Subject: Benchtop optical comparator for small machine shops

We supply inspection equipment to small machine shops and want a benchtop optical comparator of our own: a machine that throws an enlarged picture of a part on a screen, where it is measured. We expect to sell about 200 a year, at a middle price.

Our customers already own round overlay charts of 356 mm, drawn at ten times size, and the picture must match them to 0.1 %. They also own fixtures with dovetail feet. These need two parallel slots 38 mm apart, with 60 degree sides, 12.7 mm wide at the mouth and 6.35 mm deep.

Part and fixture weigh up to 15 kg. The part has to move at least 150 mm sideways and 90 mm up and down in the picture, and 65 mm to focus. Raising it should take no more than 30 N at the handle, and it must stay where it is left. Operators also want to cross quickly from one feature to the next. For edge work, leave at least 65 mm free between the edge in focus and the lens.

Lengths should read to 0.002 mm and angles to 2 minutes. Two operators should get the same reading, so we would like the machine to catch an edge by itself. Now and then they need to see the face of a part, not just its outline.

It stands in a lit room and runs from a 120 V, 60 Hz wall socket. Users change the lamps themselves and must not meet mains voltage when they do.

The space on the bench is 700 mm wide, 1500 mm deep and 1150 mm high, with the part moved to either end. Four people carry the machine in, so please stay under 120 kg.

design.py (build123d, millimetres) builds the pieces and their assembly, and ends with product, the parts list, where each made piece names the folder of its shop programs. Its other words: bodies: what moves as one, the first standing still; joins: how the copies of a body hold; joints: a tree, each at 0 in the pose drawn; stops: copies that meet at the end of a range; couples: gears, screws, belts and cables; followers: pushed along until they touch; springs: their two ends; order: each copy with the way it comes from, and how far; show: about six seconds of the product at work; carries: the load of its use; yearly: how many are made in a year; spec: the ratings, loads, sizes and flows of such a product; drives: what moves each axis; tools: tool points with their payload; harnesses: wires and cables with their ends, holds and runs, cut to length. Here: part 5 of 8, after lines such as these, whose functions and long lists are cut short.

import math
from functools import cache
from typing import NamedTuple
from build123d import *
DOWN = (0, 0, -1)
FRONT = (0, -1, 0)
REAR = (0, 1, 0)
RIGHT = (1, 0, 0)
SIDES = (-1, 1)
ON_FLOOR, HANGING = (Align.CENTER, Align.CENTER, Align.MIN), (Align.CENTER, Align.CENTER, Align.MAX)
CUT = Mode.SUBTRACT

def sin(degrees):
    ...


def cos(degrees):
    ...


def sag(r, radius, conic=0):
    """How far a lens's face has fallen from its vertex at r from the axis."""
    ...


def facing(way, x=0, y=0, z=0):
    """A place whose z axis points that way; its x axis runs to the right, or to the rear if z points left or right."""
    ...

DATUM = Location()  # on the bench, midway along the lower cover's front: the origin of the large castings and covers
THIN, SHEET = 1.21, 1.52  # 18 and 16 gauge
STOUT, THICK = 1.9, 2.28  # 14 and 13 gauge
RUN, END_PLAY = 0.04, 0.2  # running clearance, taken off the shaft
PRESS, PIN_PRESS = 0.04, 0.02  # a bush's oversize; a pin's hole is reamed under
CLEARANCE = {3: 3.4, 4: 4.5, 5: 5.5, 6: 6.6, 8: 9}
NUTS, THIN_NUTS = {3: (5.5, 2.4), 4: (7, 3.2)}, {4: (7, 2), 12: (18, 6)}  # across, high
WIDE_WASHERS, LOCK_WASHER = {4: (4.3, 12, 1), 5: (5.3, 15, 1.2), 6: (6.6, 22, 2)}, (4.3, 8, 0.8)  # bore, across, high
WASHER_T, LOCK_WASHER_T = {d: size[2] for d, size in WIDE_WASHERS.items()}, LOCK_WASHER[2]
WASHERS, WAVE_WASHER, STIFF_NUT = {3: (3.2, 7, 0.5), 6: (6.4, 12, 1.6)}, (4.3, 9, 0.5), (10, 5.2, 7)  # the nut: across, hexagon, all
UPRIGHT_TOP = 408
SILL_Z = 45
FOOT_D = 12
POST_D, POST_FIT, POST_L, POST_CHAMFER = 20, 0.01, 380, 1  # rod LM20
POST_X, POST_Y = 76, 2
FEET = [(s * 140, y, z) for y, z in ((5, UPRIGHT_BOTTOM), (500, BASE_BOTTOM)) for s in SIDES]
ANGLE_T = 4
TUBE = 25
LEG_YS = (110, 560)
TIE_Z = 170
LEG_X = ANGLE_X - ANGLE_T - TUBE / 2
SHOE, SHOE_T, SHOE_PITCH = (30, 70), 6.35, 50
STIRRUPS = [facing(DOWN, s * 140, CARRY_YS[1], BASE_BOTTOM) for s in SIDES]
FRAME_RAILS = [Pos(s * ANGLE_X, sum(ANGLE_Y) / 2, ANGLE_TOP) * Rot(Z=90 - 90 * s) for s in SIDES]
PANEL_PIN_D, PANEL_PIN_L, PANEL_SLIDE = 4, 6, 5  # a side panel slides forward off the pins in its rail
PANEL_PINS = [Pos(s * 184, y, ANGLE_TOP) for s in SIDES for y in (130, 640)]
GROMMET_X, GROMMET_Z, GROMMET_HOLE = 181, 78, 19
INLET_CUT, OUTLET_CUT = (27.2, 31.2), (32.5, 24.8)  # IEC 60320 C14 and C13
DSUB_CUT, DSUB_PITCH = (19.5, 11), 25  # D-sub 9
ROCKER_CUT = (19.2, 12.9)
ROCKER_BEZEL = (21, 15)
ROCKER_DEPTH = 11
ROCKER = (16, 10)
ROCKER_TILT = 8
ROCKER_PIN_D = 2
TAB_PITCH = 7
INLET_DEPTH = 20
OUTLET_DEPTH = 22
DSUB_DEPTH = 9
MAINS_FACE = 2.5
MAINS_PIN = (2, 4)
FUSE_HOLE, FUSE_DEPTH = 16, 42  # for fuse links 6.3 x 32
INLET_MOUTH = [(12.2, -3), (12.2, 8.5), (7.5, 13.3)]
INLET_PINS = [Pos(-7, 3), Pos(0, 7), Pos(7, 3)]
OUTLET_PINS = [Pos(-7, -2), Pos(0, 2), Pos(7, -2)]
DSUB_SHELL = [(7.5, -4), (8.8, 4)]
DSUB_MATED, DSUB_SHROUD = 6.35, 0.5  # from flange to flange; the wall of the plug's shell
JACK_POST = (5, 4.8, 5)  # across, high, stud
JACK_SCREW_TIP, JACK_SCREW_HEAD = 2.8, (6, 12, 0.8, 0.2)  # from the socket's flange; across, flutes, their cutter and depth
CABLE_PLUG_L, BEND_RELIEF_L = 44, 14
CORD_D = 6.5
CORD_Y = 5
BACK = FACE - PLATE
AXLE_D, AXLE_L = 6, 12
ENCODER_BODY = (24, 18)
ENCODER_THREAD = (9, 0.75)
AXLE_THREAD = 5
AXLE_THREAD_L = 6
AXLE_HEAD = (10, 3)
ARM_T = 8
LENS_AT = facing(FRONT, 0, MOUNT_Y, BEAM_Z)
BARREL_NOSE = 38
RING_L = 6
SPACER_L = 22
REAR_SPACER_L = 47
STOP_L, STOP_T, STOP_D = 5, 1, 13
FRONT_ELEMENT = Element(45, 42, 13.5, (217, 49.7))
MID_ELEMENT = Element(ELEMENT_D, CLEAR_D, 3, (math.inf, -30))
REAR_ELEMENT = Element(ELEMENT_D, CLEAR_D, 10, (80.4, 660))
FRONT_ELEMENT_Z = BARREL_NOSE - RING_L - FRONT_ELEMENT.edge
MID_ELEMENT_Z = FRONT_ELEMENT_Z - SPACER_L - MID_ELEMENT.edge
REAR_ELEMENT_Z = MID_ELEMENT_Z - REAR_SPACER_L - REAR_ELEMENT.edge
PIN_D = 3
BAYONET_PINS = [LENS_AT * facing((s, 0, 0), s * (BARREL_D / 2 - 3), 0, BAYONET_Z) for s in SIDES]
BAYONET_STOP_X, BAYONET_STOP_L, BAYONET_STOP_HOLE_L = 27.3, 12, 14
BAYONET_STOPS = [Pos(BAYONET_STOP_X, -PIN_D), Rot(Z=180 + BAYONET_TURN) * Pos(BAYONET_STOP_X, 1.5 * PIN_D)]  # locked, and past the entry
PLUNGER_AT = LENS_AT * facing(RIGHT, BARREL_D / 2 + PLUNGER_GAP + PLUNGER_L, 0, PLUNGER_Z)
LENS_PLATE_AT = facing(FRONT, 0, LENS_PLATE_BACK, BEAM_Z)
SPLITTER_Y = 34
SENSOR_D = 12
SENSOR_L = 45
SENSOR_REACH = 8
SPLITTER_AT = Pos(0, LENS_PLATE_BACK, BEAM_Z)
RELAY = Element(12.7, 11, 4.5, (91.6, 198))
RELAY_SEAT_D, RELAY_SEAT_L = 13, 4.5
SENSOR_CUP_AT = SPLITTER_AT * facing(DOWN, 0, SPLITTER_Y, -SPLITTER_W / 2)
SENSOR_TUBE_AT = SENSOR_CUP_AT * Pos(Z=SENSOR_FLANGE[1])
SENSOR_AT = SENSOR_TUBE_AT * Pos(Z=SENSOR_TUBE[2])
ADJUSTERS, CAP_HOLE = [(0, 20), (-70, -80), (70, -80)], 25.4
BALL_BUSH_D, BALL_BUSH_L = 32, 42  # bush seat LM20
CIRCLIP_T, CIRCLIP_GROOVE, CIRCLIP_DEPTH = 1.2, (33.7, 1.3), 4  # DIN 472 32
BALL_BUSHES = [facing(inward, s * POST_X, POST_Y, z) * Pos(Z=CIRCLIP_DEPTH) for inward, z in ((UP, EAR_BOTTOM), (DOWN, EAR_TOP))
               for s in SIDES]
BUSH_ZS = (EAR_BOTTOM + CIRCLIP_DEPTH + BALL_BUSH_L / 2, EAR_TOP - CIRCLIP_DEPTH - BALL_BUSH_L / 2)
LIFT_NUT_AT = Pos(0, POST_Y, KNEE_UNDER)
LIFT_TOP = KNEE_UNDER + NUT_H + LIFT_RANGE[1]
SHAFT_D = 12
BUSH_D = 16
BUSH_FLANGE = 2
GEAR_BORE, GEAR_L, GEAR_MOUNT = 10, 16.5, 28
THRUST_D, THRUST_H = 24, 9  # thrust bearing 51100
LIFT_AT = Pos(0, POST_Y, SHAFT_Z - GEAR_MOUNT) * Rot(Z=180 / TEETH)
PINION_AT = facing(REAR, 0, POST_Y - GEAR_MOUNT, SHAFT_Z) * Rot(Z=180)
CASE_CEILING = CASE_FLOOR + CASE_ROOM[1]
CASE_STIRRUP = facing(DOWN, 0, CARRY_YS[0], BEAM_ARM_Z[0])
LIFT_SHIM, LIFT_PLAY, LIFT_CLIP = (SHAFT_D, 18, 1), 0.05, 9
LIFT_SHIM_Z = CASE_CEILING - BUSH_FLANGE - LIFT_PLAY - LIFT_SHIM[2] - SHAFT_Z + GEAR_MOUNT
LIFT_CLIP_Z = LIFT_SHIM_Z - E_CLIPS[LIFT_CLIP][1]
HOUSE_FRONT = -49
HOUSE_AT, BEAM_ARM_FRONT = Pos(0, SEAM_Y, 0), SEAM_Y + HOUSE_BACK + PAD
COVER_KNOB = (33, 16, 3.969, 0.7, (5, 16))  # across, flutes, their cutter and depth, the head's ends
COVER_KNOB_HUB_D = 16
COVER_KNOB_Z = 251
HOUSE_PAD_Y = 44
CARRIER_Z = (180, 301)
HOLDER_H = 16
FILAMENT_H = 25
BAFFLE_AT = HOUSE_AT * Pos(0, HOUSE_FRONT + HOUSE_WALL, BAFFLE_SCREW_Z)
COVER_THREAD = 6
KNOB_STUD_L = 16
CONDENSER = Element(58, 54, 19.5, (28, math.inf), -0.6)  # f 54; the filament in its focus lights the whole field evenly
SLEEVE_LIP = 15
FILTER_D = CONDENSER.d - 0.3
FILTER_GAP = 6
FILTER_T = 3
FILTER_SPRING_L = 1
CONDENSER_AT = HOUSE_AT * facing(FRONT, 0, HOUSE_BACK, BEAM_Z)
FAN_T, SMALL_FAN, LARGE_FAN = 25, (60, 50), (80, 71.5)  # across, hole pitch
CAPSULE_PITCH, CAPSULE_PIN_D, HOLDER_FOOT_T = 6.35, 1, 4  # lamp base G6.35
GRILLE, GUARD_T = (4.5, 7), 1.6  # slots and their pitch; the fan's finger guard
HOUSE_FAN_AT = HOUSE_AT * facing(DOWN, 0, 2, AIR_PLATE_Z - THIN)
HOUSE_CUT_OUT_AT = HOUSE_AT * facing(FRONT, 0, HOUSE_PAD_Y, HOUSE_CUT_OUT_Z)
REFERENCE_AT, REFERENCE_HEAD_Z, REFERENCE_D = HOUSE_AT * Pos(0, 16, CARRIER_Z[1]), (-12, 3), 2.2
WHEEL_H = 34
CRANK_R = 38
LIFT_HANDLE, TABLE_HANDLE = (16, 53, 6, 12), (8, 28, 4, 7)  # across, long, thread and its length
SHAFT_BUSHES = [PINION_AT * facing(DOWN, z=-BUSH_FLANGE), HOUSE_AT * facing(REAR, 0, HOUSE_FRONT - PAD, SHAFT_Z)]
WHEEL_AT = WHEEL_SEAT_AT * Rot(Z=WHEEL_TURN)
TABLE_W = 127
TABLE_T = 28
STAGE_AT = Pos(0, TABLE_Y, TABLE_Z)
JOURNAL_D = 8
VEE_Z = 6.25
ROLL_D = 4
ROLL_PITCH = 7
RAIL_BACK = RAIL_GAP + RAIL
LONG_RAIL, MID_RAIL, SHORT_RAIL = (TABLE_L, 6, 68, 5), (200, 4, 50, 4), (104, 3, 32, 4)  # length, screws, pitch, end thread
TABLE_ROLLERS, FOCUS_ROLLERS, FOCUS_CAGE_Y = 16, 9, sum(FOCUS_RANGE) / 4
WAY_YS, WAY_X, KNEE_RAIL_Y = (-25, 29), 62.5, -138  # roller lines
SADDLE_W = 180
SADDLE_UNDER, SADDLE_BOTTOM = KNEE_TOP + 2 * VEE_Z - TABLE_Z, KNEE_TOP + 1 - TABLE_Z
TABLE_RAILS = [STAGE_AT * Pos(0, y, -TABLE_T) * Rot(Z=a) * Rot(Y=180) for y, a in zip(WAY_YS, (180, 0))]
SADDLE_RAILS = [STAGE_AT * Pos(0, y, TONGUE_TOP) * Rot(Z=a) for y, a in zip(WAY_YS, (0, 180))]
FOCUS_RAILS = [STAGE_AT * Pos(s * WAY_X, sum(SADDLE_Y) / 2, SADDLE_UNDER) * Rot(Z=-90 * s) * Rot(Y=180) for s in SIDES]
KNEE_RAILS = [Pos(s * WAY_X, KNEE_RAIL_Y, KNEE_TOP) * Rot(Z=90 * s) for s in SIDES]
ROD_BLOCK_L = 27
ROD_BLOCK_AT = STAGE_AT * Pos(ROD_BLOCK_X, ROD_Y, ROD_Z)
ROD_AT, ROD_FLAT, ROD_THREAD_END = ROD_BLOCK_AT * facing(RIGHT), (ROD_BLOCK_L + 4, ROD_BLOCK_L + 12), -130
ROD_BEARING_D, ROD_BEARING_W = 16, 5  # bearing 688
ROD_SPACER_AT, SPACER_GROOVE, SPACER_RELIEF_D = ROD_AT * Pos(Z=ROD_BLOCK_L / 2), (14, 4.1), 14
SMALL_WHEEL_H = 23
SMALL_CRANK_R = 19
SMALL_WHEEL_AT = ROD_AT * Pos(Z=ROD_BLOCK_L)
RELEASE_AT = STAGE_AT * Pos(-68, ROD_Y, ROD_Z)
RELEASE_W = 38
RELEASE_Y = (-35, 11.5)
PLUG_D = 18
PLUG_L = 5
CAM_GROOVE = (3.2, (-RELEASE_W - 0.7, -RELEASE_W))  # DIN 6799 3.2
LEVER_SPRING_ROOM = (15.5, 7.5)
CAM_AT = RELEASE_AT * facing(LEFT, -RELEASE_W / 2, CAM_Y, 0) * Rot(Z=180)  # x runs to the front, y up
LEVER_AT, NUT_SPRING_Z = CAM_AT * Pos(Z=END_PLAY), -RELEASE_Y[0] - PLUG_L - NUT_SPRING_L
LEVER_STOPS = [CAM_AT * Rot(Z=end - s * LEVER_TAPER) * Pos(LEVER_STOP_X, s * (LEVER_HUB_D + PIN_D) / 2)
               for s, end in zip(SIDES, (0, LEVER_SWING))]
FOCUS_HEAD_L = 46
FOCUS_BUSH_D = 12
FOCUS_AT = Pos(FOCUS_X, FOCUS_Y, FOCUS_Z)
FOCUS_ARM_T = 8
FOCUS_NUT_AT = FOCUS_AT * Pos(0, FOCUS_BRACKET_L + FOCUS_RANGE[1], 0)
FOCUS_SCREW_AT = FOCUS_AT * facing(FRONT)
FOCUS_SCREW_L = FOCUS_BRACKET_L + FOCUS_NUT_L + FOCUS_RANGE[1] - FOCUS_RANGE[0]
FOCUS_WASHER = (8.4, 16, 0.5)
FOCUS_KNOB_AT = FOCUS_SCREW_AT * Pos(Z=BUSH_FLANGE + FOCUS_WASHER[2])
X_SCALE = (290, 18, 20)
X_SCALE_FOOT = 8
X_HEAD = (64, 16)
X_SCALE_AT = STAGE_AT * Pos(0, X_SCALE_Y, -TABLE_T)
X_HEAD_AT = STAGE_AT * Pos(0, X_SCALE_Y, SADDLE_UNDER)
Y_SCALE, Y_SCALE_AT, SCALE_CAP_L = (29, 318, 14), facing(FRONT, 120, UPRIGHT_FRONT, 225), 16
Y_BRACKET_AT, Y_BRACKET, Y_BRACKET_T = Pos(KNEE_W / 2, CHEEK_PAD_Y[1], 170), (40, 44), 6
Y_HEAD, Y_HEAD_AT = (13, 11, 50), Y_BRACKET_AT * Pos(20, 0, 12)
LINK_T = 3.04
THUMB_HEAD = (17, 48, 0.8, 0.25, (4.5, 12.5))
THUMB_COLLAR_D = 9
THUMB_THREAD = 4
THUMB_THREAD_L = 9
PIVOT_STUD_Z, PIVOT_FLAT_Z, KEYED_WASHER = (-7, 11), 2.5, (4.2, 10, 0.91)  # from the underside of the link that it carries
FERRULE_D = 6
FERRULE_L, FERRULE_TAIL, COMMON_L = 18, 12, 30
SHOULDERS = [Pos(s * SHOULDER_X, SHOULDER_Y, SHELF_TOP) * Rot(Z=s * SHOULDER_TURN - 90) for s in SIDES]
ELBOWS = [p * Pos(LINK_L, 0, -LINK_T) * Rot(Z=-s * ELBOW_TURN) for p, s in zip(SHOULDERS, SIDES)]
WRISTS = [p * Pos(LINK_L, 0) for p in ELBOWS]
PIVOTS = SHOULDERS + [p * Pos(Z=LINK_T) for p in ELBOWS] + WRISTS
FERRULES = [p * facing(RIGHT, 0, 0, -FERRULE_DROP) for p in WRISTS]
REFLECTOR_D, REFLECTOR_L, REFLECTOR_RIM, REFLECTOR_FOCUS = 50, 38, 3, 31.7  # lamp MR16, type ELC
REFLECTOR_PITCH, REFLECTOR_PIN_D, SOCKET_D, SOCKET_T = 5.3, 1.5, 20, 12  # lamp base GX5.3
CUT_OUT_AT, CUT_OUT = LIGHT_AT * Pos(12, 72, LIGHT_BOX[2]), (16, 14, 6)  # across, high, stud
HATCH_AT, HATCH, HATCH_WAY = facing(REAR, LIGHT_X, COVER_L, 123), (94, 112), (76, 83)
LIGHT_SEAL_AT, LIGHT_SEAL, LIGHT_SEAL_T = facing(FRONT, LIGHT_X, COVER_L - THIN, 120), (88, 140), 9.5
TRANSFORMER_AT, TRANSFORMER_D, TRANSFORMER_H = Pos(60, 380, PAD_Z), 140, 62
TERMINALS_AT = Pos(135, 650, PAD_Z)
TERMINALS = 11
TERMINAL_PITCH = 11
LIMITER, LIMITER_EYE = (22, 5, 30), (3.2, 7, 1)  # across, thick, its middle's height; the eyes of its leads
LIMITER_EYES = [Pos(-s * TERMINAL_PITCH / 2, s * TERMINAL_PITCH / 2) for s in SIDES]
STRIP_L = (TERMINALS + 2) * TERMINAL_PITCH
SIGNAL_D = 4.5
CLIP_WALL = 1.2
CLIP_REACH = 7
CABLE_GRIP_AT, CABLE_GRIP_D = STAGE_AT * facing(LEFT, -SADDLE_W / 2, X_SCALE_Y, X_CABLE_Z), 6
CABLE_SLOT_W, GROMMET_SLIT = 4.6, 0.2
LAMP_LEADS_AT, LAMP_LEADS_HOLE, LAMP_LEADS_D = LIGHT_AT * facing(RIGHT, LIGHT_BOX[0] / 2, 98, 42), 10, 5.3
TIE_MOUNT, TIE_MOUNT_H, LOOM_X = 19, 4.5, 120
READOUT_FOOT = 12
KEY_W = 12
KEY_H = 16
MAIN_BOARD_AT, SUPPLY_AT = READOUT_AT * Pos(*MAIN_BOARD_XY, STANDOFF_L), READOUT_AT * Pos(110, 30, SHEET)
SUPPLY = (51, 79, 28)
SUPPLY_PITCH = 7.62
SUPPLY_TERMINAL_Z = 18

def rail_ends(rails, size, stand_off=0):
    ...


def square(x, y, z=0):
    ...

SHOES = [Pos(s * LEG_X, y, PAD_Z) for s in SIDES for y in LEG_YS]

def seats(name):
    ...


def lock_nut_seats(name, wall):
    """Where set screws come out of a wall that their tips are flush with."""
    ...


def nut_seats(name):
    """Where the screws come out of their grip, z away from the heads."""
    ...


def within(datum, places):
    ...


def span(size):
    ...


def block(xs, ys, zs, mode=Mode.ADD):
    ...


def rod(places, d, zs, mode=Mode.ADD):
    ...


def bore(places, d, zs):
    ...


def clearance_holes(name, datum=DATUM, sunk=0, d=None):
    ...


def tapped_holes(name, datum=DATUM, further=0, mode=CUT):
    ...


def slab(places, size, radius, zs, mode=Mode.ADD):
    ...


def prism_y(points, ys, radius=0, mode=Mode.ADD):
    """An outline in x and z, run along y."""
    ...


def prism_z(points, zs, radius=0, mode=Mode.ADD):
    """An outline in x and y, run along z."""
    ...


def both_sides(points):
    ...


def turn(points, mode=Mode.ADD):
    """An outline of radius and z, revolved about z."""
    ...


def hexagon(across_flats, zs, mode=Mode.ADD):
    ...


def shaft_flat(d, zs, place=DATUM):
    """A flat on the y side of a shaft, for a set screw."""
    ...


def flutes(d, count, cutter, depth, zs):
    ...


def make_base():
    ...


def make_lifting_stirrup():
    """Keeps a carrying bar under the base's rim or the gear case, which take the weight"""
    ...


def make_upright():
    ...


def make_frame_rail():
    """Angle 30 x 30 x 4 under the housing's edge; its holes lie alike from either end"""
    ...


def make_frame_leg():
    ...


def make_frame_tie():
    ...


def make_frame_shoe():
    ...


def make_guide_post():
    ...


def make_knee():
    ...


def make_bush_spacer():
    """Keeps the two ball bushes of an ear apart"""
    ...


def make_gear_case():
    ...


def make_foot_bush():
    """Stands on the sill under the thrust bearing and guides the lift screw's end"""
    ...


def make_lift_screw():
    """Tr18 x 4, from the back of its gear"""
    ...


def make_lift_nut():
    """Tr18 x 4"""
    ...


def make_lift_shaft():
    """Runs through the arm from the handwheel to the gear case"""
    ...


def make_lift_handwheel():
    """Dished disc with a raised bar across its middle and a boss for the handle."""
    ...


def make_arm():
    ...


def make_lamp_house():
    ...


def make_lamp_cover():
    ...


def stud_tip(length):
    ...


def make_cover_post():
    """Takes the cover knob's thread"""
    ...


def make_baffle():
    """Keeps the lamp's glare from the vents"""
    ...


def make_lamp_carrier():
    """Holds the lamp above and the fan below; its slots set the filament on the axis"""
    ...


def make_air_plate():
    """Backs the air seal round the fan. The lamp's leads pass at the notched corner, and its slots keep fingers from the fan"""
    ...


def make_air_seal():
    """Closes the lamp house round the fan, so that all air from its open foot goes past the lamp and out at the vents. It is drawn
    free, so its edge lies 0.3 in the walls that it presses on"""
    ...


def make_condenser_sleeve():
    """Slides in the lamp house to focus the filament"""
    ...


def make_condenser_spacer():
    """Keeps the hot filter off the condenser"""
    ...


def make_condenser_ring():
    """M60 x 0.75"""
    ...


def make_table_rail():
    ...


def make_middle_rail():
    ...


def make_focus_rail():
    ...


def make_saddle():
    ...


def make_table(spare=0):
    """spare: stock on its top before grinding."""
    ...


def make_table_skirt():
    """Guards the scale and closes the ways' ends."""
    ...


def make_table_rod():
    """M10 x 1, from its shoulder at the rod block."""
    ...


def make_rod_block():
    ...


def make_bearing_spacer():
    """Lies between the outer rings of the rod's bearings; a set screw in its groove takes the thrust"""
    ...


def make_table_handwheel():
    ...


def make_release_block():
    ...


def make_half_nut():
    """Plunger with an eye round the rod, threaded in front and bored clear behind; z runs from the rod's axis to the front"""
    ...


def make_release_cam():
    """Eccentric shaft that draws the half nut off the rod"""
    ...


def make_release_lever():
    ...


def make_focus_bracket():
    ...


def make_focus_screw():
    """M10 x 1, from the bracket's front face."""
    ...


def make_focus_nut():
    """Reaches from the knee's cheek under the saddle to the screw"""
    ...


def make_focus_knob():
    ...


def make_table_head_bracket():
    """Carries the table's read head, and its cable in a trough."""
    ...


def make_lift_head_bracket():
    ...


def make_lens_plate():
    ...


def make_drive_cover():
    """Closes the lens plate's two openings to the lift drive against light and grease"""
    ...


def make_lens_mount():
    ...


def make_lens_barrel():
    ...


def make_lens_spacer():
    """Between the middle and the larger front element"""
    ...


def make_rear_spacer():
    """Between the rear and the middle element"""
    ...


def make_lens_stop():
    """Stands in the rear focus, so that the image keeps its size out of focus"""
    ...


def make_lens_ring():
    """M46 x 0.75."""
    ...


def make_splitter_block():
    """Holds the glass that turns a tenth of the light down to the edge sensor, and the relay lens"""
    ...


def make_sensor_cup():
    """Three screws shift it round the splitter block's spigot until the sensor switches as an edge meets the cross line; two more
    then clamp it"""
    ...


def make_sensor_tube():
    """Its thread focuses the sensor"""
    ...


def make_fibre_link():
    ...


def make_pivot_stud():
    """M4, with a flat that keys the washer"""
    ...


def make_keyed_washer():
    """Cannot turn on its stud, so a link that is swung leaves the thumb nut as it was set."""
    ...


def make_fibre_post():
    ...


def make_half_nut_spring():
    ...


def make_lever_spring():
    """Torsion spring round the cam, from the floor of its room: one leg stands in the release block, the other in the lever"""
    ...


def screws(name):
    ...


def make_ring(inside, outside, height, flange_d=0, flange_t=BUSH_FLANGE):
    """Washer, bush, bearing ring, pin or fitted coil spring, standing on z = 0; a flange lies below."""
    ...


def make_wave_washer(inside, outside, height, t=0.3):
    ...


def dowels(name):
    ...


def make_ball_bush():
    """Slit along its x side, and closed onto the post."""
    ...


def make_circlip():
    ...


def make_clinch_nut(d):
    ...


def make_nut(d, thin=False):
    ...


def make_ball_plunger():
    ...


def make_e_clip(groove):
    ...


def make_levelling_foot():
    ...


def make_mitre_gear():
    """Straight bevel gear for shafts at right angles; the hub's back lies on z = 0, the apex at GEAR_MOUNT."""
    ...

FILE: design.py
def make_roller_cage(count):
    with BuildPart() as cage:
        Box(count * ROLL_PITCH, 0.5, 8)
        rod([Pos((i - (count - 1) / 2) * ROLL_PITCH, 0) * Rot(X=45 if i % 2 else -45) for i in range(count)], ROLL_D - 0.01,
            span(ROLL_D - 0.2))
    return cage.part


def make_handle(d, length, thread, thread_l):
    with BuildPart() as handle:
        turn([(0, -thread_l), (thread / 2, -thread_l), (thread / 2, 0), (0.36 * d, 0), (0.36 * d, 0.1 * length), (0.42 * d, 0.12 * length),
              (d / 2, 0.8 * length), (d / 2, length - 2), (d / 2 - 2, length), (0, length)])
        hexagon(thread / 2 + 1, (length - 3, length), CUT)
    return handle.part


def make_cover_knob():
    r, hub, (low, high) = COVER_KNOB[0] / 2, COVER_KNOB_HUB_D / 2, COVER_KNOB[-1]
    with BuildPart() as knob:
        turn([*stud_tip(KNOB_STUD_L), (COVER_THREAD / 2, 0), (hub, 0), (hub, low), (r - 1, low), (r, low + 1), (r, high - 1.5),
              (r - 1.5, high), (0, high)])
        flutes(*COVER_KNOB)
    return knob.part


def make_shoulder_screw(length):
    top = length + AXLE_HEAD[1]
    with BuildPart() as screw:
        rod([DATUM], AXLE_THREAD, (-AXLE_THREAD_L, 0))
        rod([DATUM], AXLE_D - RUN, (0, length))
        rod([DATUM], AXLE_HEAD[0], (length, top))
        hexagon(3, (length + 0.5, top), CUT)
    return screw.part


def make_thumb_nut():
    across, *_, zs = THUMB_HEAD
    with BuildPart() as nut:
        rod([DATUM], THUMB_COLLAR_D, (0, zs[0]))
        rod([DATUM], across, zs)
        chamfer(nut.edges().sort_by(Axis.Z)[-1], 1)
        flutes(*THUMB_HEAD)
        bore([DATUM], THUMB_THREAD, (0, THUMB_THREAD_L))
    return nut.part


def make_screw_plug():
    with BuildPart() as plug:
        rod([DATUM], PLUG_D, (-PLUG_L, 0))
        hexagon(8, (-3, 0), CUT)
    return plug.part


def make_table_scale():
    length, width, height = X_SCALE
    with BuildPart() as scale_body:
        block(span(length), span(width), (-X_SCALE_FOOT, 0))
        block(span(length - 2 * SCALE_CAP_L), span(width), (-height, 0))
        block(span(length - 3 * SCALE_CAP_L), span(3), (-height, 4 - height), CUT)
        clearance_holes("Table scale screw", X_SCALE_AT)
    return scale_body.part


def make_table_read_head():
    top = -TABLE_T - X_SCALE[2] - SADDLE_UNDER
    with BuildPart() as head:
        block(*map(span, X_HEAD), (0, top - 1))
        block(span(30), span(2.9), (0, top + 3))
        tapped_holes("Table head screw", X_HEAD_AT)
    return head.part


def make_lift_scale():
    width, length, height = Y_SCALE
    with BuildPart() as scale_body:
        block(span(width), span(length), (0, height))
        chamfer(scale_body.edges().group_by(Axis.Z)[-1], 1)
        block((-width / 2, 4 - width / 2), span(length - 30), (8, 11), CUT)
        for s in SIDES:  # the end caps' seams
            block(span(width), [s * (length / 2 - SCALE_CAP_L) + v for v in span(0.8)], (height - 1.5, height), CUT)
        slab(within(Y_SCALE_AT, seats("Lift scale screw")), (14, 10), 4.9, (0, height), CUT)
        clearance_holes("Lift scale screw", Y_SCALE_AT)
    return scale_body.part


def make_lift_read_head():
    width, depth, length = Y_HEAD
    with BuildPart() as head:
        block(span(width), (0, depth), span(length))
        block((0, 10.5), (5.05, 7.95), span(24))
        tapped_holes("Lift head screw", Y_HEAD_AT)
    return head.part


def make_element(lens):
    r, land, edge = lens.d / 2 - RUN, lens.land, lens.edge
    vertices = (-sag(land, lens.radii[0], lens.conic), edge + sag(land, lens.radii[1]))
    with BuildPart() as element:
        with BuildSketch(Plane.XZ):
            with BuildLine():
                for z, vertex, radius in zip((0, edge), vertices, lens.radii):
                    if math.isinf(radius):
                        Line((0, z), (land, z))
                    elif lens.conic:
                        Spline([(land * k / 12, vertex + sag(land * k / 12, radius, lens.conic)) for k in range(13)])
                    else:
                        TangentArc((0, vertex), (land, z), tangent=(1, 0))
                Polyline((land, 0), (r, 0), (r, edge), (land, edge))
                Line(*[(0, vertex) for vertex in vertices])
            make_face()
        revolve(axis=Axis.Z)
    return element.part


def make_tile(width, length, t):
    with BuildPart() as tile:
        Box(width, length, t, align=ON_FLOOR)
    return tile.part


def make_capsule_lamp():
    with BuildPart() as lamp:
        turn([(0, 9), (5, 9), (6.5, 13), (6.5, FILAMENT_H + 8), (4.5, FILAMENT_H + 13), (1, FILAMENT_H + 15), (0, FILAMENT_H + 17)])
        block(span(11), span(4), (0, 10))
        rod([Pos(x, 0) for x in span(CAPSULE_PITCH)], CAPSULE_PIN_D, (-7, 0))
    return lamp.part


def make_capsule_holder():
    with BuildPart() as holder:
        slab([DATUM], (34, 12), 5, (0, HOLDER_FOOT_T))
        rod([DATUM], 18, (0, HOLDER_H))
        bore([Pos(x, 0) for x in span(CAPSULE_PITCH)], CAPSULE_PIN_D, (HOLDER_H - 8, HOLDER_H))
        clearance_holes("Lamp holder screw", HOUSE_AT * Pos(Z=CARRIER_Z[1]))
    return holder.part


def make_reflector_lamp():
    r, rim, top = REFLECTOR_D / 2, REFLECTOR_L - REFLECTOR_RIM, REFLECTOR_L
    with BuildPart() as lamp:
        turn([(0, 11), (9, 11), (17, 19), (r - 1.5, rim), (r, rim), (r, top), (r - 3, top), (15, 20), (8, 14), (4, 14), (4, 27), (0, 30)])
        block(span(16), span(9), (0, 12))
        rod([Pos(x, 0) for x in span(REFLECTOR_PITCH)], REFLECTOR_PIN_D, (-6, 0))
    return lamp.part


def make_reflector_holder():
    with BuildPart() as holder:
        rod([DATUM], SOCKET_D, (-SOCKET_T, 0))
        bore([Pos(x, 0) for x in span(REFLECTOR_PITCH)], REFLECTOR_PIN_D, (-7, 0))
    return holder.part


def make_thermal_cut_out(upright=False):
    """Bimetal disc switch on a stud, with two tabs 6.3 x 0.8 that stand upright or lie toward +x."""
    across, height, stud = CUT_OUT
    with BuildPart() as switch:
        rod([DATUM], 4, (-stud, 0))
        hexagon(across, (0, 3))
        rod([DATUM], across, (3, height))
        with Locations(Pos(Z=height) * Rot(Y=90) if upright else Pos(across / 2, 0, height - 4)), GridLocations(0, TAB_PITCH, 1, 2):
            Box(across, 0.8, 6.3)
    return switch.part


def make_reference_head():
    low, high = REFERENCE_HEAD_Z
    with BuildPart() as head:
        rod([DATUM], 4, (low, 0))
        hexagon(NUTS[4][0], (0, high))
    return head.part


def make_light_seal():
    with BuildPart() as seal:
        slab([DATUM], LIGHT_SEAL, 2, (0, LIGHT_SEAL_T))
        slab([DATUM], (HATCH_WAY[0], LIGHT_SEAL[1] - 24), 2, (0, LIGHT_SEAL_T), CUT)
    return seal.part


def make_finger_guard():
    across, pitch = SMALL_FAN
    with BuildPart() as guard:
        for d in range(across - 6, 12, -12):
            add(make_ring(d - 2 * GUARD_T, d, GUARD_T))
        slab([Rot(Z=45), Rot(Z=-45)], (pitch / sin(45), GUARD_T), 0.5, (0, GUARD_T))
        rod(square(pitch, pitch), 8, (0, GUARD_T))
        bore(square(pitch, pitch), CLEARANCE[4], (0, GUARD_T))
    return guard.part


def make_fan_case(size):
    across, pitch = size
    with BuildPart() as case:
        slab([DATUM], (across, across), 4, (0, FAN_T))
        bore([DATUM], across - 3, (0, FAN_T))
        slab([Rot(Z=45), Rot(Z=-45)], (across, 4), 1, (0, 3))
        rod([DATUM], 0.45 * across, (0, 4))
        rod([DATUM], 8, (0, 18))
        bore(square(pitch, pitch), CLEARANCE[4], (0, FAN_T))
    return case.part


def make_fan_rotor(size):
    across = size[0]
    with BuildPart() as rotor:
        rod([DATUM], 0.45 * across, (4, FAN_T - 2))
        with PolarLocations(0.32 * across, 7), Locations(Pos(Z=14) * Rot(X=45)):
            Box(0.26 * across, 0.25 * across, 1.2)
        bore([DATUM], 8 + RUN, (4, 18))
    return rotor.part


def make_transformer():
    with BuildPart() as transformer:
        Cylinder(TRANSFORMER_D / 2, TRANSFORMER_H - 2, align=ON_FLOOR)
        fillet(transformer.edges().filter_by(GeomType.CIRCLE), 14)
        rod([DATUM], 105, (TRANSFORMER_H - 2, TRANSFORMER_H))
        clearance_holes("Transformer screw", TRANSFORMER_AT)
    return transformer.part


def make_terminal_strip():
    with BuildPart() as strip:
        slab([DATUM], (22, STRIP_L), 2, (0, 8))
        slab(GridLocations(0, TERMINAL_PITCH, 1, TERMINALS + 1).locations, (22, 1.6), 0.5, (8, 17))
        rod(GridLocations(TERMINAL_PITCH, TERMINAL_PITCH, 2, TERMINALS).locations, 7, (8, 11))
        bore(within(TERMINALS_AT, nut_seats("Limiter screw")), 7, (-3, 0))
        tapped_holes("Limiter screw", TERMINALS_AT, further=-2)
        clearance_holes("Terminal strip screw", TERMINALS_AT)
    return strip.part


def make_inrush_limiter():
    """Stands in free air on its two leads, whose eyes lie under terminal screws."""
    across, t, height = LIMITER
    with BuildPart() as limiter:
        rod([facing(RIGHT, z=height)], across, span(t))
        rod([p * Pos(s * LIMITER_EYE[1] / 2, 0) for p, s in zip(LIMITER_EYES, SIDES)], LIMITER_EYE[2], (0, height))
        rod(LIMITER_EYES, LIMITER_EYE[1], (0, LIMITER_EYE[2]))
        bore(LIMITER_EYES, LIMITER_EYE[0], (0, LIMITER_EYE[2]))
    return limiter.part


def barbs(half):
    prism_y(both_sides([(half - 0.6, -9), (half + 0.6, -SHEET - 0.05)]), span(4))


def snap_in(cut, depth, radius):
    """Body of a panel fitting behind z = 0, with a barb at each end."""
    size = [v - 0.2 for v in cut]
    slab([DATUM], size, radius, (-depth, 0))
    barbs(size[0] / 2)


def tabs(depth):
    """Two tabs 4.8 x 0.8 on a fitting's back."""
    with Locations(*[(s * TAB_PITCH / 2, 0, -depth) for s in SIDES]):
        Box(0.8, 4.8, 6.1, align=HANGING)


def make_switch_body():
    length, width = ROCKER
    with BuildPart() as body:
        snap_in(ROCKER_CUT, ROCKER_DEPTH, 0.3)
        slab([DATUM], ROCKER_BEZEL, 0.5, (0, 2))
        block(span(length + 1.2), span(width + 0.2), (-length / 2 * sin(ROCKER_TILT) - ROCKER_PIN_D * cos(ROCKER_TILT), 2), CUT)
        bore([facing(REAR)], ROCKER_PIN_D + 0.1, span(width + 2.2))
        tabs(ROCKER_DEPTH)
    return body.part


def make_switch_rocker():
    length, width = ROCKER
    with BuildPart() as rocker:
        prism_y(both_sides([(length / 2, -ROCKER_PIN_D), (length / 2, 4.2), (1, 3.4)]), span(width))
        rod([facing(REAR)], ROCKER_PIN_D, span(width + 2))
    return rocker.part


def make_fuse_holder():
    r = FUSE_HOLE / 2 - 0.1
    with BuildPart() as holder:
        turn([(0, -FUSE_DEPTH), (r, -FUSE_DEPTH), (r, 0), (r + 2, 0), (r + 2, 2), (r - 1.5, 2), (r - 2, 6), (0, 6)])
        barbs(r)
        block(span(FUSE_HOLE), span(1.2), (4, 6), CUT)  # the carrier's slot
        tabs(FUSE_DEPTH)
    return holder.part


def make_mains_inlet():
    with BuildPart() as inlet:
        snap_in(INLET_CUT, INLET_DEPTH, 1)
        slab([DATUM], [v + 3 for v in INLET_CUT], 2, (0, MAINS_FACE))
        prism_z(both_sides(INLET_MOUTH), (-14, MAINS_FACE), mode=CUT)
        slab(INLET_PINS, MAINS_PIN, 0.3, (-14, -1))
        slab([Pos(0, -10)], (22, 8), 1, (MAINS_FACE, MAINS_FACE + 1))  # the fuse drawer
    return inlet.part


def make_mains_outlet():
    with BuildPart() as outlet:
        snap_in(OUTLET_CUT, OUTLET_DEPTH, 1)
        slab([DATUM], [v + 3 for v in OUTLET_CUT], 2, (0, MAINS_FACE))
        slab(OUTLET_PINS, [v - PRESS for v in MAINS_PIN], 0.3, (-14, MAINS_FACE), CUT)
    return outlet.part


def make_signal_socket():
    with BuildPart() as socket:
        slab([DATUM], (31, 12.5), 1, (0, 4))
        slab([DATUM], [v - 0.5 for v in DSUB_CUT], 2, (4, DSUB_DEPTH))
        prism_z(both_sides(DSUB_SHELL), (-6, 0), 2)
        bore([Pos(s * DSUB_PITCH / 2, 0) for s in SIDES], 3, (0, 4))
    return socket.part


def cable_plug(place, size, face, cable_d):
    """Grip and bend relief of a moulded plug, along the place's z axis."""
    slab([place], size, 3, (face, CABLE_PLUG_L - BEND_RELIEF_L))
    with Locations(place * Pos(Z=CABLE_PLUG_L)):
        Cone(cable_d / 2 + 3, cable_d / 2 + 1, BEND_RELIEF_L, align=HANGING)


def make_signal_plug():
    with BuildPart() as plug:
        cable_plug(facing(DOWN), (31, 15), DSUB_MATED, SIGNAL_D)
        prism_z(both_sides([(u + DSUB_SHROUD, v + math.copysign(DSUB_SHROUD, v)) for u, v in DSUB_SHELL]), (-DSUB_MATED, 6 - DSUB_MATED),
                2 + DSUB_SHROUD)
        bore([Pos(x, 0) for x in span(DSUB_PITCH)], CLEARANCE[3], (-CABLE_PLUG_L, 0))
        prism_z(both_sides([(u, v - math.copysign(PRESS / 2, v)) for u, v in DSUB_SHELL]), (-6, 0), 2, CUT)
    return plug.part


def make_jack_post():
    across, height, stud = JACK_POST
    with BuildPart() as post:
        hexagon(across, (0, height))
        rod([DATUM], 3, (-stud, 0))
        bore([DATUM], 3, (1, height))
    return post.part


def make_jack_screw():
    head = (CABLE_PLUG_L - BEND_RELIEF_L, CABLE_PLUG_L)
    with BuildPart() as screw:
        rod([DATUM], 3, (JACK_SCREW_TIP, head[0]))
        rod([DATUM], JACK_SCREW_HEAD[0], head)
        flutes(*JACK_SCREW_HEAD, head)
    return screw.part


def make_cord_plug():
    with BuildPart() as plug:
        cable_plug(DATUM, (30, 22), MAINS_FACE, CORD_D)
        slab(OUTLET_PINS, MAINS_PIN, 0.3, (-12, MAINS_FACE))
    return plug.part


def make_cord_connector():
    with BuildPart() as connector:
        cable_plug(Pos(0, CORD_Y), (26, 19), MAINS_FACE, CORD_D)
        prism_z(both_sides(INLET_MOUTH), (-13, MAINS_FACE))
        slab(INLET_PINS, [v - PRESS for v in MAINS_PIN], 0.3, (-13, 0), CUT)
    return connector.part


def make_lead_grommet():
    r, inner = LAMP_LEADS_HOLE / 2, LAMP_LEADS_D / 2
    with BuildPart() as grommet:
        turn([(inner, -SHEET - 2), (r, -SHEET - 2), (r + 1.5, -SHEET), (r, -SHEET), (r, 0), (r + 2, 0), (r + 1, 2), (inner, 2)])
    return grommet.part


def make_grommet():
    r, inner = GROMMET_HOLE / 2, SIGNAL_D / 2
    with BuildPart() as grommet:
        turn([(inner, -THIN - 2), (r, -THIN - 2), (r + 1.5, -THIN), (r, -THIN), (r, 0), (15, 0), (15, 2), (12, 5), (5, 5), (inner, 3)])
        block(span(GROMMET_SLIT), (-GROMMET_HOLE, 0), span(GROMMET_HOLE), CUT)
    return grommet.part


def make_cable_grip():
    with BuildPart() as grip:
        add(make_ring(SIGNAL_D, CABLE_GRIP_D + 0.2, FOCUS_ARM_T, 9))
        block(span(GROMMET_SLIT), (-CABLE_GRIP_D, 0), span(2 * FOCUS_ARM_T), CUT)
    return grip.part


def make_cable_clip(d):
    """P-clip: the cable runs along x, the tab lies toward +y."""
    eye = [facing(RIGHT, z=d / 2 + CLIP_WALL)]
    with BuildPart() as clip:
        rod(eye, d + 2 * CLIP_WALL, span(10))
        block(span(10), (0, d / 2 + CLIP_REACH + 5), (0, CLIP_WALL))
        bore(eye, d, span(10))
        bore([Pos(0, d / 2 + CLIP_REACH)], CLEARANCE[4], (0, CLIP_WALL))
    return clip.part


def make_tie_mount():
    with BuildPart() as mount:
        slab([DATUM], (TIE_MOUNT, TIE_MOUNT), 1.5, (0, 1.8))
        block(span(8), span(7), (0, TIE_MOUNT_H))
        block(span(4), span(7), (1.8, TIE_MOUNT_H - 1), CUT)
    return mount.part


def make_hole_cap():
    r = CAP_HOLE / 2
    with BuildPart() as cap:
        turn([(0, -THIN - 3), (r - 0.5, -THIN - 3), (r + 0.5, -THIN), (r, -THIN), (r, 0), (r + 2, 0), (r + 1, 1.5), (0, 1.5)])
    return cap.part


def make_encoder():
    with BuildPart() as encoder:
        rod([DATUM], ENCODER_BODY[0], (-ENCODER_BODY[1], 0))
        rod([DATUM], ENCODER_THREAD[0], (0, 7))
        bore([DATUM], AXLE_D, (-10, 7))
    return encoder.part


def make_encoder_shaft():
    with BuildPart() as shaft:
        rod([DATUM], AXLE_D - RUN, (BACK - ARM_T - 10, 6))
        shaft_flat(AXLE_D, (0, 6))
    return shaft.part


def make_key():
    with BuildPart() as key:
        slab([DATUM], (KEY_W, KEY_W), 1.5, (KEY_H - 6, KEY_H))
        chamfer(key.edges().group_by(Axis.Z)[-1], 0.6)
        block(span(KEY_W), span(KEY_W), (0, 3.5))
        rod([DATUM], 6, (0, KEY_H - 6))
    return key.part


def make_power_supply():
    width, length, height = SUPPLY
    step, top = length / 2 - 12, SUPPLY_TERMINAL_Z + 4
    with BuildPart() as supply:
        block(span(width), span(length), (0, height / 2))
        block(span(width), (-length / 2, step), (0, height))
        block(span(5 * SUPPLY_PITCH + 2), (step + 2, length / 2), (0, top))
        rod([Pos(k * SUPPLY_PITCH, step + 7) for k in range(-2, 3)], 5.5, (top, top + 2))
        tapped_holes("Supply screw", SUPPLY_AT)
    return supply.part


def make_rubber_foot():
    with BuildPart() as foot:
        Cone(8.4, 10, READOUT_FOOT, align=HANGING)
    return foot.part


def at_each(places, piece):
    return [place * piece for place in places]


if __name__ == "__main__":
    flanged_bush, focus_bush = make_ring(SHAFT_D, BUSH_D + PRESS, 16, 22), make_ring(JOURNAL_D, FOCUS_BUSH_D + PRESS, 10, 16)
    rod_bearings = [ROD_AT, ROD_AT * Pos(Z=ROD_BLOCK_L - ROD_BEARING_W)]
    half_nut_at = RELEASE_AT * facing(FRONT)

    filter_at = CONDENSER_AT * Pos(Z=SLEEVE_LIP + CONDENSER.edge + FILTER_GAP)
    pivot_washers = [p * Pos(Z=LINK_T + KEYED_WASHER[2]) for p in PIVOTS]
    assembly = Compound(children=[
        DATUM * make_upright(),  # Upright-1
        DATUM * make_base(),  # Base-1
        *dowels("Base dowel"),  # Base dowel
        *screws("Base screw"),  # Base screw
        *at_each([Pos(x, y) for x, y, _ in FEET], make_levelling_foot()),  # Levelling foot
        *at_each([facing(DOWN, *p) for p in FEET], make_nut(FOOT_D, thin=True)),  # Foot nut
        *at_each(SHOES, make_frame_shoe()),  # Frame shoe
        *at_each([p * Pos(Z=SHOE_T) for p in SHOES], make_frame_leg()),  # Frame leg
        *at_each([facing(RIGHT, TUBE / 2 - LEG_X, y, TIE_Z) for y in LEG_YS], make_frame_tie()),  # Frame tie
        *at_each(FRAME_RAILS, make_frame_rail()),  # Frame rail
        *at_each([p * Pos(Z=-ANGLE_T) for p in PANEL_PINS], make_ring(0, PANEL_PIN_D, PANEL_PIN_L)),  # Panel pin
        *screws("Frame screw"),  # Frame screw
        *at_each(STIRRUPS + [CASE_STIRRUP], make_lifting_stirrup()),  # Lifting stirrup
        *screws("Stirrup screw"),  # Stirrup screw
        *screws("Case stirrup screw"),  # Case stirrup screw

        DATUM * make_gear_case(),  # Gear case-1
        *screws("Gear case screw"),  # Gear case screw
        Pos(0, POST_Y, SILL_Z) * make_foot_bush(),  # Foot bush-1
        Pos(0, POST_Y, CASE_CEILING) * make_ring(SHAFT_D, BUSH_D + PRESS, 8, 22),  # Neck bush-1
        *at_each(SHAFT_BUSHES, flanged_bush),  # Shaft bush
        LIFT_AT * Pos(Z=-THRUST_H) * make_ring(GEAR_BORE + 1, THRUST_D, THRUST_H - 2.5),  # Thrust bearing seat-1
        LIFT_AT * Pos(Z=-2.5) * make_ring(GEAR_BORE, THRUST_D, 2.5),  # Thrust bearing washer-1
        *at_each([LIFT_AT, PINION_AT], make_mitre_gear()),  # Mitre gear
        *screws("Gear set screw"),  # Gear set screw
        *screws("Grease plug"),  # Grease plug
        LIFT_AT * make_lift_screw(),  # Lift screw-1
        LIFT_AT * Pos(Z=LIFT_SHIM_Z) * make_ring(*LIFT_SHIM),  # Lift shim-1
        Pos(LIFT_AT.position) * Pos(Z=LIFT_CLIP_Z) * Rot(Z=-90) * make_e_clip(LIFT_CLIP),  # Lift clip-1
        Pos(0, POST_Y, LIFT_TOP) * make_ring(*WIDE_WASHERS[6]),  # Lift stop washer-1
        *screws("Lift stop screw"),  # Lift stop screw
        LIFT_NUT_AT * make_lift_nut(),  # Lift nut-1
        *screws("Lift nut screw"),  # Lift nut screw
        PINION_AT * make_lift_shaft(),  # Lift shaft-1
        WHEEL_AT * make_lift_handwheel(),  # Lift handwheel-1
        WHEEL_AT * Pos(CRANK_R, 0, WHEEL_H) * make_handle(*LIFT_HANDLE),  # Lift handle-1
        *screws("Handwheel set screw"),  # Handwheel set screw
        *at_each([Pos(s * POST_X, POST_Y, UPRIGHT_TOP - POST_L) for s in SIDES], make_guide_post()),  # Guide post
        *screws("Post set screw"),  # Post set screw
        DATUM * make_knee(),  # Knee-1
        *at_each([Pos(s * POST_X, POST_Y, z) * Rot(Z=90 - 45 * s) for z in BUSH_ZS for s in SIDES], make_ball_bush()),  # Ball bush
        *at_each([p * Pos(Z=BALL_BUSH_L) for p in BALL_BUSHES[:2]], make_bush_spacer()),  # Bush spacer
        *at_each([p * Pos(Z=-CIRCLIP_T) for p in BALL_BUSHES], make_circlip()),  # Bush circlip
        *screws("Bush preload screw"),  # Bush preload screw

        DATUM * make_arm(),  # Arm-1
        *dowels("Arm dowel"),  # Arm dowel
        *screws("Arm screw"),  # Arm screw
        HOUSE_AT * make_lamp_house(),  # Lamp house-1
        *dowels("Lamp house dowel"),  # Lamp house dowel
        *screws("Lamp house screw"),  # Lamp house screw
        CONDENSER_AT * make_condenser_sleeve(),  # Condenser sleeve-1
        CONDENSER_AT * Pos(Z=SLEEVE_LIP) * make_element(CONDENSER),  # Condenser-1
        filter_at * Pos(Z=-FILTER_GAP) * make_condenser_spacer(),  # Condenser spacer-1
        filter_at * make_ring(0, FILTER_D, FILTER_T),  # Heat filter-1
        filter_at * Pos(Z=FILTER_T) * make_wave_washer(CONDENSER.clear, FILTER_D, FILTER_SPRING_L + 0.2),  # Filter wave washer-1
        filter_at * Pos(Z=FILTER_T + FILTER_SPRING_L) * make_condenser_ring(),  # Condenser ring-1
        *screws("Condenser set screw"),  # Condenser set screw
        HOUSE_AT * make_lamp_carrier(),  # Lamp carrier-1
        *at_each(nut_seats("Lamp holder screw"), make_clinch_nut(3)),  # Lamp holder nut
        *at_each(nut_seats("Lamp fan screw"), make_clinch_nut(4)),  # Lamp fan nut
        *screws("Lamp carrier screw"),  # Lamp carrier screw
        HOUSE_AT * make_air_seal(),  # Air seal-1
        HOUSE_AT * make_air_plate(),  # Air plate-1
        HOUSE_CUT_OUT_AT * Rot(Z=90) * make_thermal_cut_out(upright=True),  # Lamp house cut-out-1
        REFERENCE_AT * facing(DOWN, z=-STOUT) * make_clinch_nut(4),  # Reference nut-1
        REFERENCE_AT * make_reference_head(),  # Reference head-1
        HOUSE_AT * Pos(Z=CARRIER_Z[1]) * make_capsule_holder(),  # Profile lamp holder-1
        *screws("Lamp holder screw"),  # Lamp holder screw
        HOUSE_AT * Pos(Z=CARRIER_Z[1] + HOLDER_H) * make_capsule_lamp(),  # Profile lamp-1
        HOUSE_FAN_AT * make_fan_case(SMALL_FAN),  # Lamp fan case-1
        HOUSE_FAN_AT * make_fan_rotor(SMALL_FAN),  # Lamp fan rotor-1
        HOUSE_FAN_AT * Pos(Z=FAN_T) * make_finger_guard(),  # Finger guard-1
        *screws("Lamp fan screw"),  # Lamp fan screw
        HOUSE_AT * facing(FRONT, 0, HOUSE_PAD_Y, COVER_KNOB_Z) * make_cover_post(),  # Cover post-1
        HOUSE_AT * make_lamp_cover(),  # Lamp cover-1
        BAFFLE_AT * make_baffle(),  # Baffle-1
        *screws("Baffle screw"),  # Baffle screw
        *at_each(nut_seats("Baffle screw"), make_nut(3)),  # Baffle nut
        HOUSE_AT * facing(FRONT, 0, HOUSE_FRONT, COVER_KNOB_Z) * make_cover_knob(),  # Cover knob-1

        *at_each(KNEE_RAILS + SADDLE_RAILS, make_middle_rail()),  # Middle rail
        *screws("Knee rail screw"),  # Knee rail screw
        *screws("Saddle rail screw"),  # Saddle rail screw
        STAGE_AT * make_saddle(),  # Saddle-1
        *at_each(FOCUS_RAILS, make_focus_rail()),  # Focus rail
        *screws("Focus rail screw"),  # Focus rail screw
        *at_each([Pos(Y=FOCUS_CAGE_Y) * p * Pos(Z=VEE_Z) for p in FOCUS_RAILS], make_roller_cage(FOCUS_ROLLERS)),  # Focus cage
        *screws("Focus cage stop"),  # Focus cage stop
        *screws("Focus preload screw"),  # Focus preload screw
        *at_each(lock_nut_seats("Focus preload screw", SADDLE_W / 2 - WAY_X - RAIL_BACK), make_nut(4, thin=True)),  # Focus lock nut
        FOCUS_AT * make_focus_bracket(),  # Focus bracket-1
        CABLE_GRIP_AT * facing(DOWN, z=FOCUS_ARM_T) * make_cable_grip(),  # Cable grip-1
        *screws("Focus bracket screw"),  # Focus bracket screw
        *screws("Focus oil plug"),  # Focus oil plug
        *at_each([FOCUS_AT * facing(REAR), FOCUS_AT * facing(FRONT, 0, FOCUS_HEAD_L)], focus_bush),  # Focus bush
        FOCUS_SCREW_AT * make_focus_screw(),  # Focus screw-1
        FOCUS_SCREW_AT * Pos(Z=BUSH_FLANGE) * make_ring(*FOCUS_WASHER),  # Focus wave washer-1
        FOCUS_KNOB_AT * make_focus_knob(),  # Focus knob-1
        *screws("Focus knob set screw"),  # Focus knob set screw
        FOCUS_NUT_AT * make_focus_nut(),  # Focus nut-1
        *screws("Focus nut screw"),  # Focus nut screw
        FOCUS_AT * facing(REAR, 0, FOCUS_SCREW_L) * make_ring(*WIDE_WASHERS[5]),  # Focus stop washer-1
        *screws("Focus stop screw"),  # Focus stop screw

        STAGE_AT * make_table(),  # Table-1
        *at_each(TABLE_RAILS, make_table_rail()),  # Table rail
        *screws("Table rail screw"),  # Table rail screw
        *at_each([p * Pos(Z=VEE_Z) for p in SADDLE_RAILS], make_roller_cage(TABLE_ROLLERS)),  # Table cage
        *at_each(rail_ends(SADDLE_RAILS, MID_RAIL) + rail_ends(FOCUS_RAILS, SHORT_RAIL), make_ring(*WIDE_WASHERS[4])),  # Cage washer
        *screws("Table cage stop"),  # Table cage stop
        *screws("Table preload screw"),  # Table preload screw
        *at_each(lock_nut_seats("Table preload screw", TABLE_W / 2 - WAY_YS[1] - RAIL_BACK), make_nut(4, thin=True)),  # Table lock nut
        STAGE_AT * make_table_skirt(),  # Table skirt-1
        *at_each([p * Pos(Z=-WASHER_T[5]) for p in seats("Skirt screw")], make_ring(*WIDE_WASHERS[5])),  # Skirt washer
        *screws("Skirt screw"),  # Skirt screw
        ROD_BLOCK_AT * make_rod_block(),  # Rod block-1
        *screws("Rod block screw"),  # Rod block screw
        *at_each(rod_bearings, make_ring(11, ROD_BEARING_D, ROD_BEARING_W)),  # Rod bearing outer
        *at_each(rod_bearings, make_ring(JOURNAL_D, 10.6, ROD_BEARING_W)),  # Rod bearing inner
        ROD_SPACER_AT * make_bearing_spacer(),  # Bearing spacer-1
        *screws("Spacer set screw"),  # Spacer set screw
        ROD_AT * make_table_rod(),  # Table rod-1
        SMALL_WHEEL_AT * make_table_handwheel(),  # Table handwheel-1
        SMALL_WHEEL_AT * Pos(0, -SMALL_CRANK_R, SMALL_WHEEL_H) * make_handle(*TABLE_HANDLE),  # Table handle-1
        *screws("Table wheel set screw"),  # Table wheel set screw
        RELEASE_AT * make_release_block(),  # Release block-1
        *screws("Release block screw"),  # Release block screw
        half_nut_at * make_half_nut(),  # Half nut-1
        half_nut_at * Pos(Z=NUT_SPRING_Z) * make_half_nut_spring(),  # Half nut spring-1
        half_nut_at * Pos(Z=-RELEASE_Y[0]) * make_screw_plug(),  # Spring plug-1
        CAM_AT * make_release_cam(),  # Release cam-1
        CAM_AT * Pos(Z=-RELEASE_W - 0.63) * make_e_clip(CAM_GROOVE[0]),  # Cam clip-1
        CAM_AT * Pos(Z=-LEVER_SPRING_ROOM[1]) * make_lever_spring(),  # Lever spring-1
        LEVER_AT * make_release_lever(),  # Release lever-1
        *screws("Lever set screw"),  # Lever set screw
        *at_each([p * Pos(Z=-4) for p in LEVER_STOPS], make_ring(0, PIN_D, 8)),  # Lever stop pin
        X_SCALE_AT * make_table_scale(),  # Table scale-1
        X_HEAD_AT * make_table_read_head(),  # Table read head-1
        X_HEAD_AT * make_table_head_bracket(),  # Table head bracket-1
        *screws("Table scale screw"),  # Table scale screw
        *screws("Table head screw"),  # Table head screw
        *screws("Table head bracket screw"),  # Table head bracket screw
        Y_SCALE_AT * make_lift_scale(),  # Lift scale-1
        Y_HEAD_AT * make_lift_read_head(),  # Lift read head-1
        Y_BRACKET_AT * make_lift_head_bracket(),  # Lift head bracket-1
        *screws("Lift scale screw"),  # Lift scale screw
        *screws("Lift head screw"),  # Lift head screw
        *screws("Lift head bracket screw"),  # Lift head bracket screw

        LENS_PLATE_AT * make_lens_plate(),  # Lens plate-1
        *dowels("Lens plate dowel"),  # Lens plate dowel
        *screws("Lens plate screw"),  # Lens plate screw
        LENS_PLATE_AT * make_drive_cover(),  # Drive cover-1
        *screws("Drive cover screw"),  # Drive cover screw
        LENS_AT * make_lens_mount(),  # Lens mount-1
        *screws("Lens mount screw"),  # Lens mount screw
        *at_each([LENS_AT * p * facing(DOWN, z=-1) for p in BAYONET_STOPS], make_ring(0, PIN_D, BAYONET_STOP_L)),  # Bayonet stop pin
        PLUNGER_AT * make_ball_plunger(),  # Lens plunger-1
        LENS_AT * make_lens_barrel(),  # Lens barrel-1
        *at_each(BAYONET_PINS, make_ring(0, PIN_D, 6)),  # Bayonet pin
        LENS_AT * Pos(Z=REAR_ELEMENT_Z) * make_element(REAR_ELEMENT),  # Rear element-1
        LENS_AT * Pos(Z=MID_ELEMENT_Z) * make_element(MID_ELEMENT),  # Middle element-1
        LENS_AT * Pos(Z=FRONT_ELEMENT_Z) * make_element(FRONT_ELEMENT),  # Front element-1
        LENS_AT * Pos(Z=REAR_ELEMENT_Z - STOP_L) * make_lens_stop(),  # Lens stop-1
        LENS_AT * Pos(Z=MID_ELEMENT_Z - REAR_SPACER_L) * make_rear_spacer(),  # Rear spacer-1
        LENS_AT * Pos(Z=FRONT_ELEMENT_Z - SPACER_L) * make_lens_spacer(),  # Lens spacer-1
        LENS_AT * Pos(Z=BARREL_NOSE - RING_L) * make_lens_ring(),  # Lens ring-1
        SPLITTER_AT * make_splitter_block(),  # Splitter block-1
        *screws("Splitter screw"),  # Splitter screw
        SPLITTER_AT * facing((0, sin(45), cos(45)), 0, SPLITTER_Y) * make_tile(54, 74, 1.1),  # Splitter glass-1
        SENSOR_CUP_AT * Pos(Z=-RELAY_SEAT_L) * make_element(RELAY),  # Relay lens-1
        SENSOR_CUP_AT * make_sensor_cup(),  # Sensor cup-1
        *screws("Sensor aiming screw"),  # Sensor aiming screw
        SENSOR_TUBE_AT * make_sensor_tube(),  # Sensor tube-1
        *at_each([p * facing(DOWN) for p in seats("Sensor tube screw")], make_ring(*WASHERS[3])),  # Sensor tube washer
        *screws("Sensor tube screw"),  # Sensor tube screw
        SENSOR_AT * Pos(Z=-SENSOR_REACH) * make_ring(0, SENSOR_D, SENSOR_L),  # Edge sensor-1
        SENSOR_AT * make_nut(SENSOR_D, thin=True),  # Sensor nut-1
        *at_each(SHOULDERS + ELBOWS, make_fibre_link()),  # Fibre link
        *at_each(PIVOTS, make_pivot_stud()),  # Pivot stud
        *at_each([p * Pos(Z=LINK_T) for p in PIVOTS], make_keyed_washer()),  # Keyed washer
        *at_each(pivot_washers, make_ring(*WAVE_WASHER)),  # Pivot wave washer
        *at_each([p * Pos(Z=WAVE_WASHER[2]) for p in pivot_washers], make_thumb_nut()),  # Thumb nut
        *at_each([p * facing(DOWN) for p in ELBOWS], make_nut(4)),  # Elbow nut
        *at_each(WRISTS, make_fibre_post()),  # Fibre post
        *at_each([p * Pos(Z=-FERRULE_TAIL) for p in FERRULES], make_ring(0, FERRULE_D - RUN, FERRULE_L)),  # Fibre ferrule
        *screws("Ferrule set screw"),  # Ferrule set screw
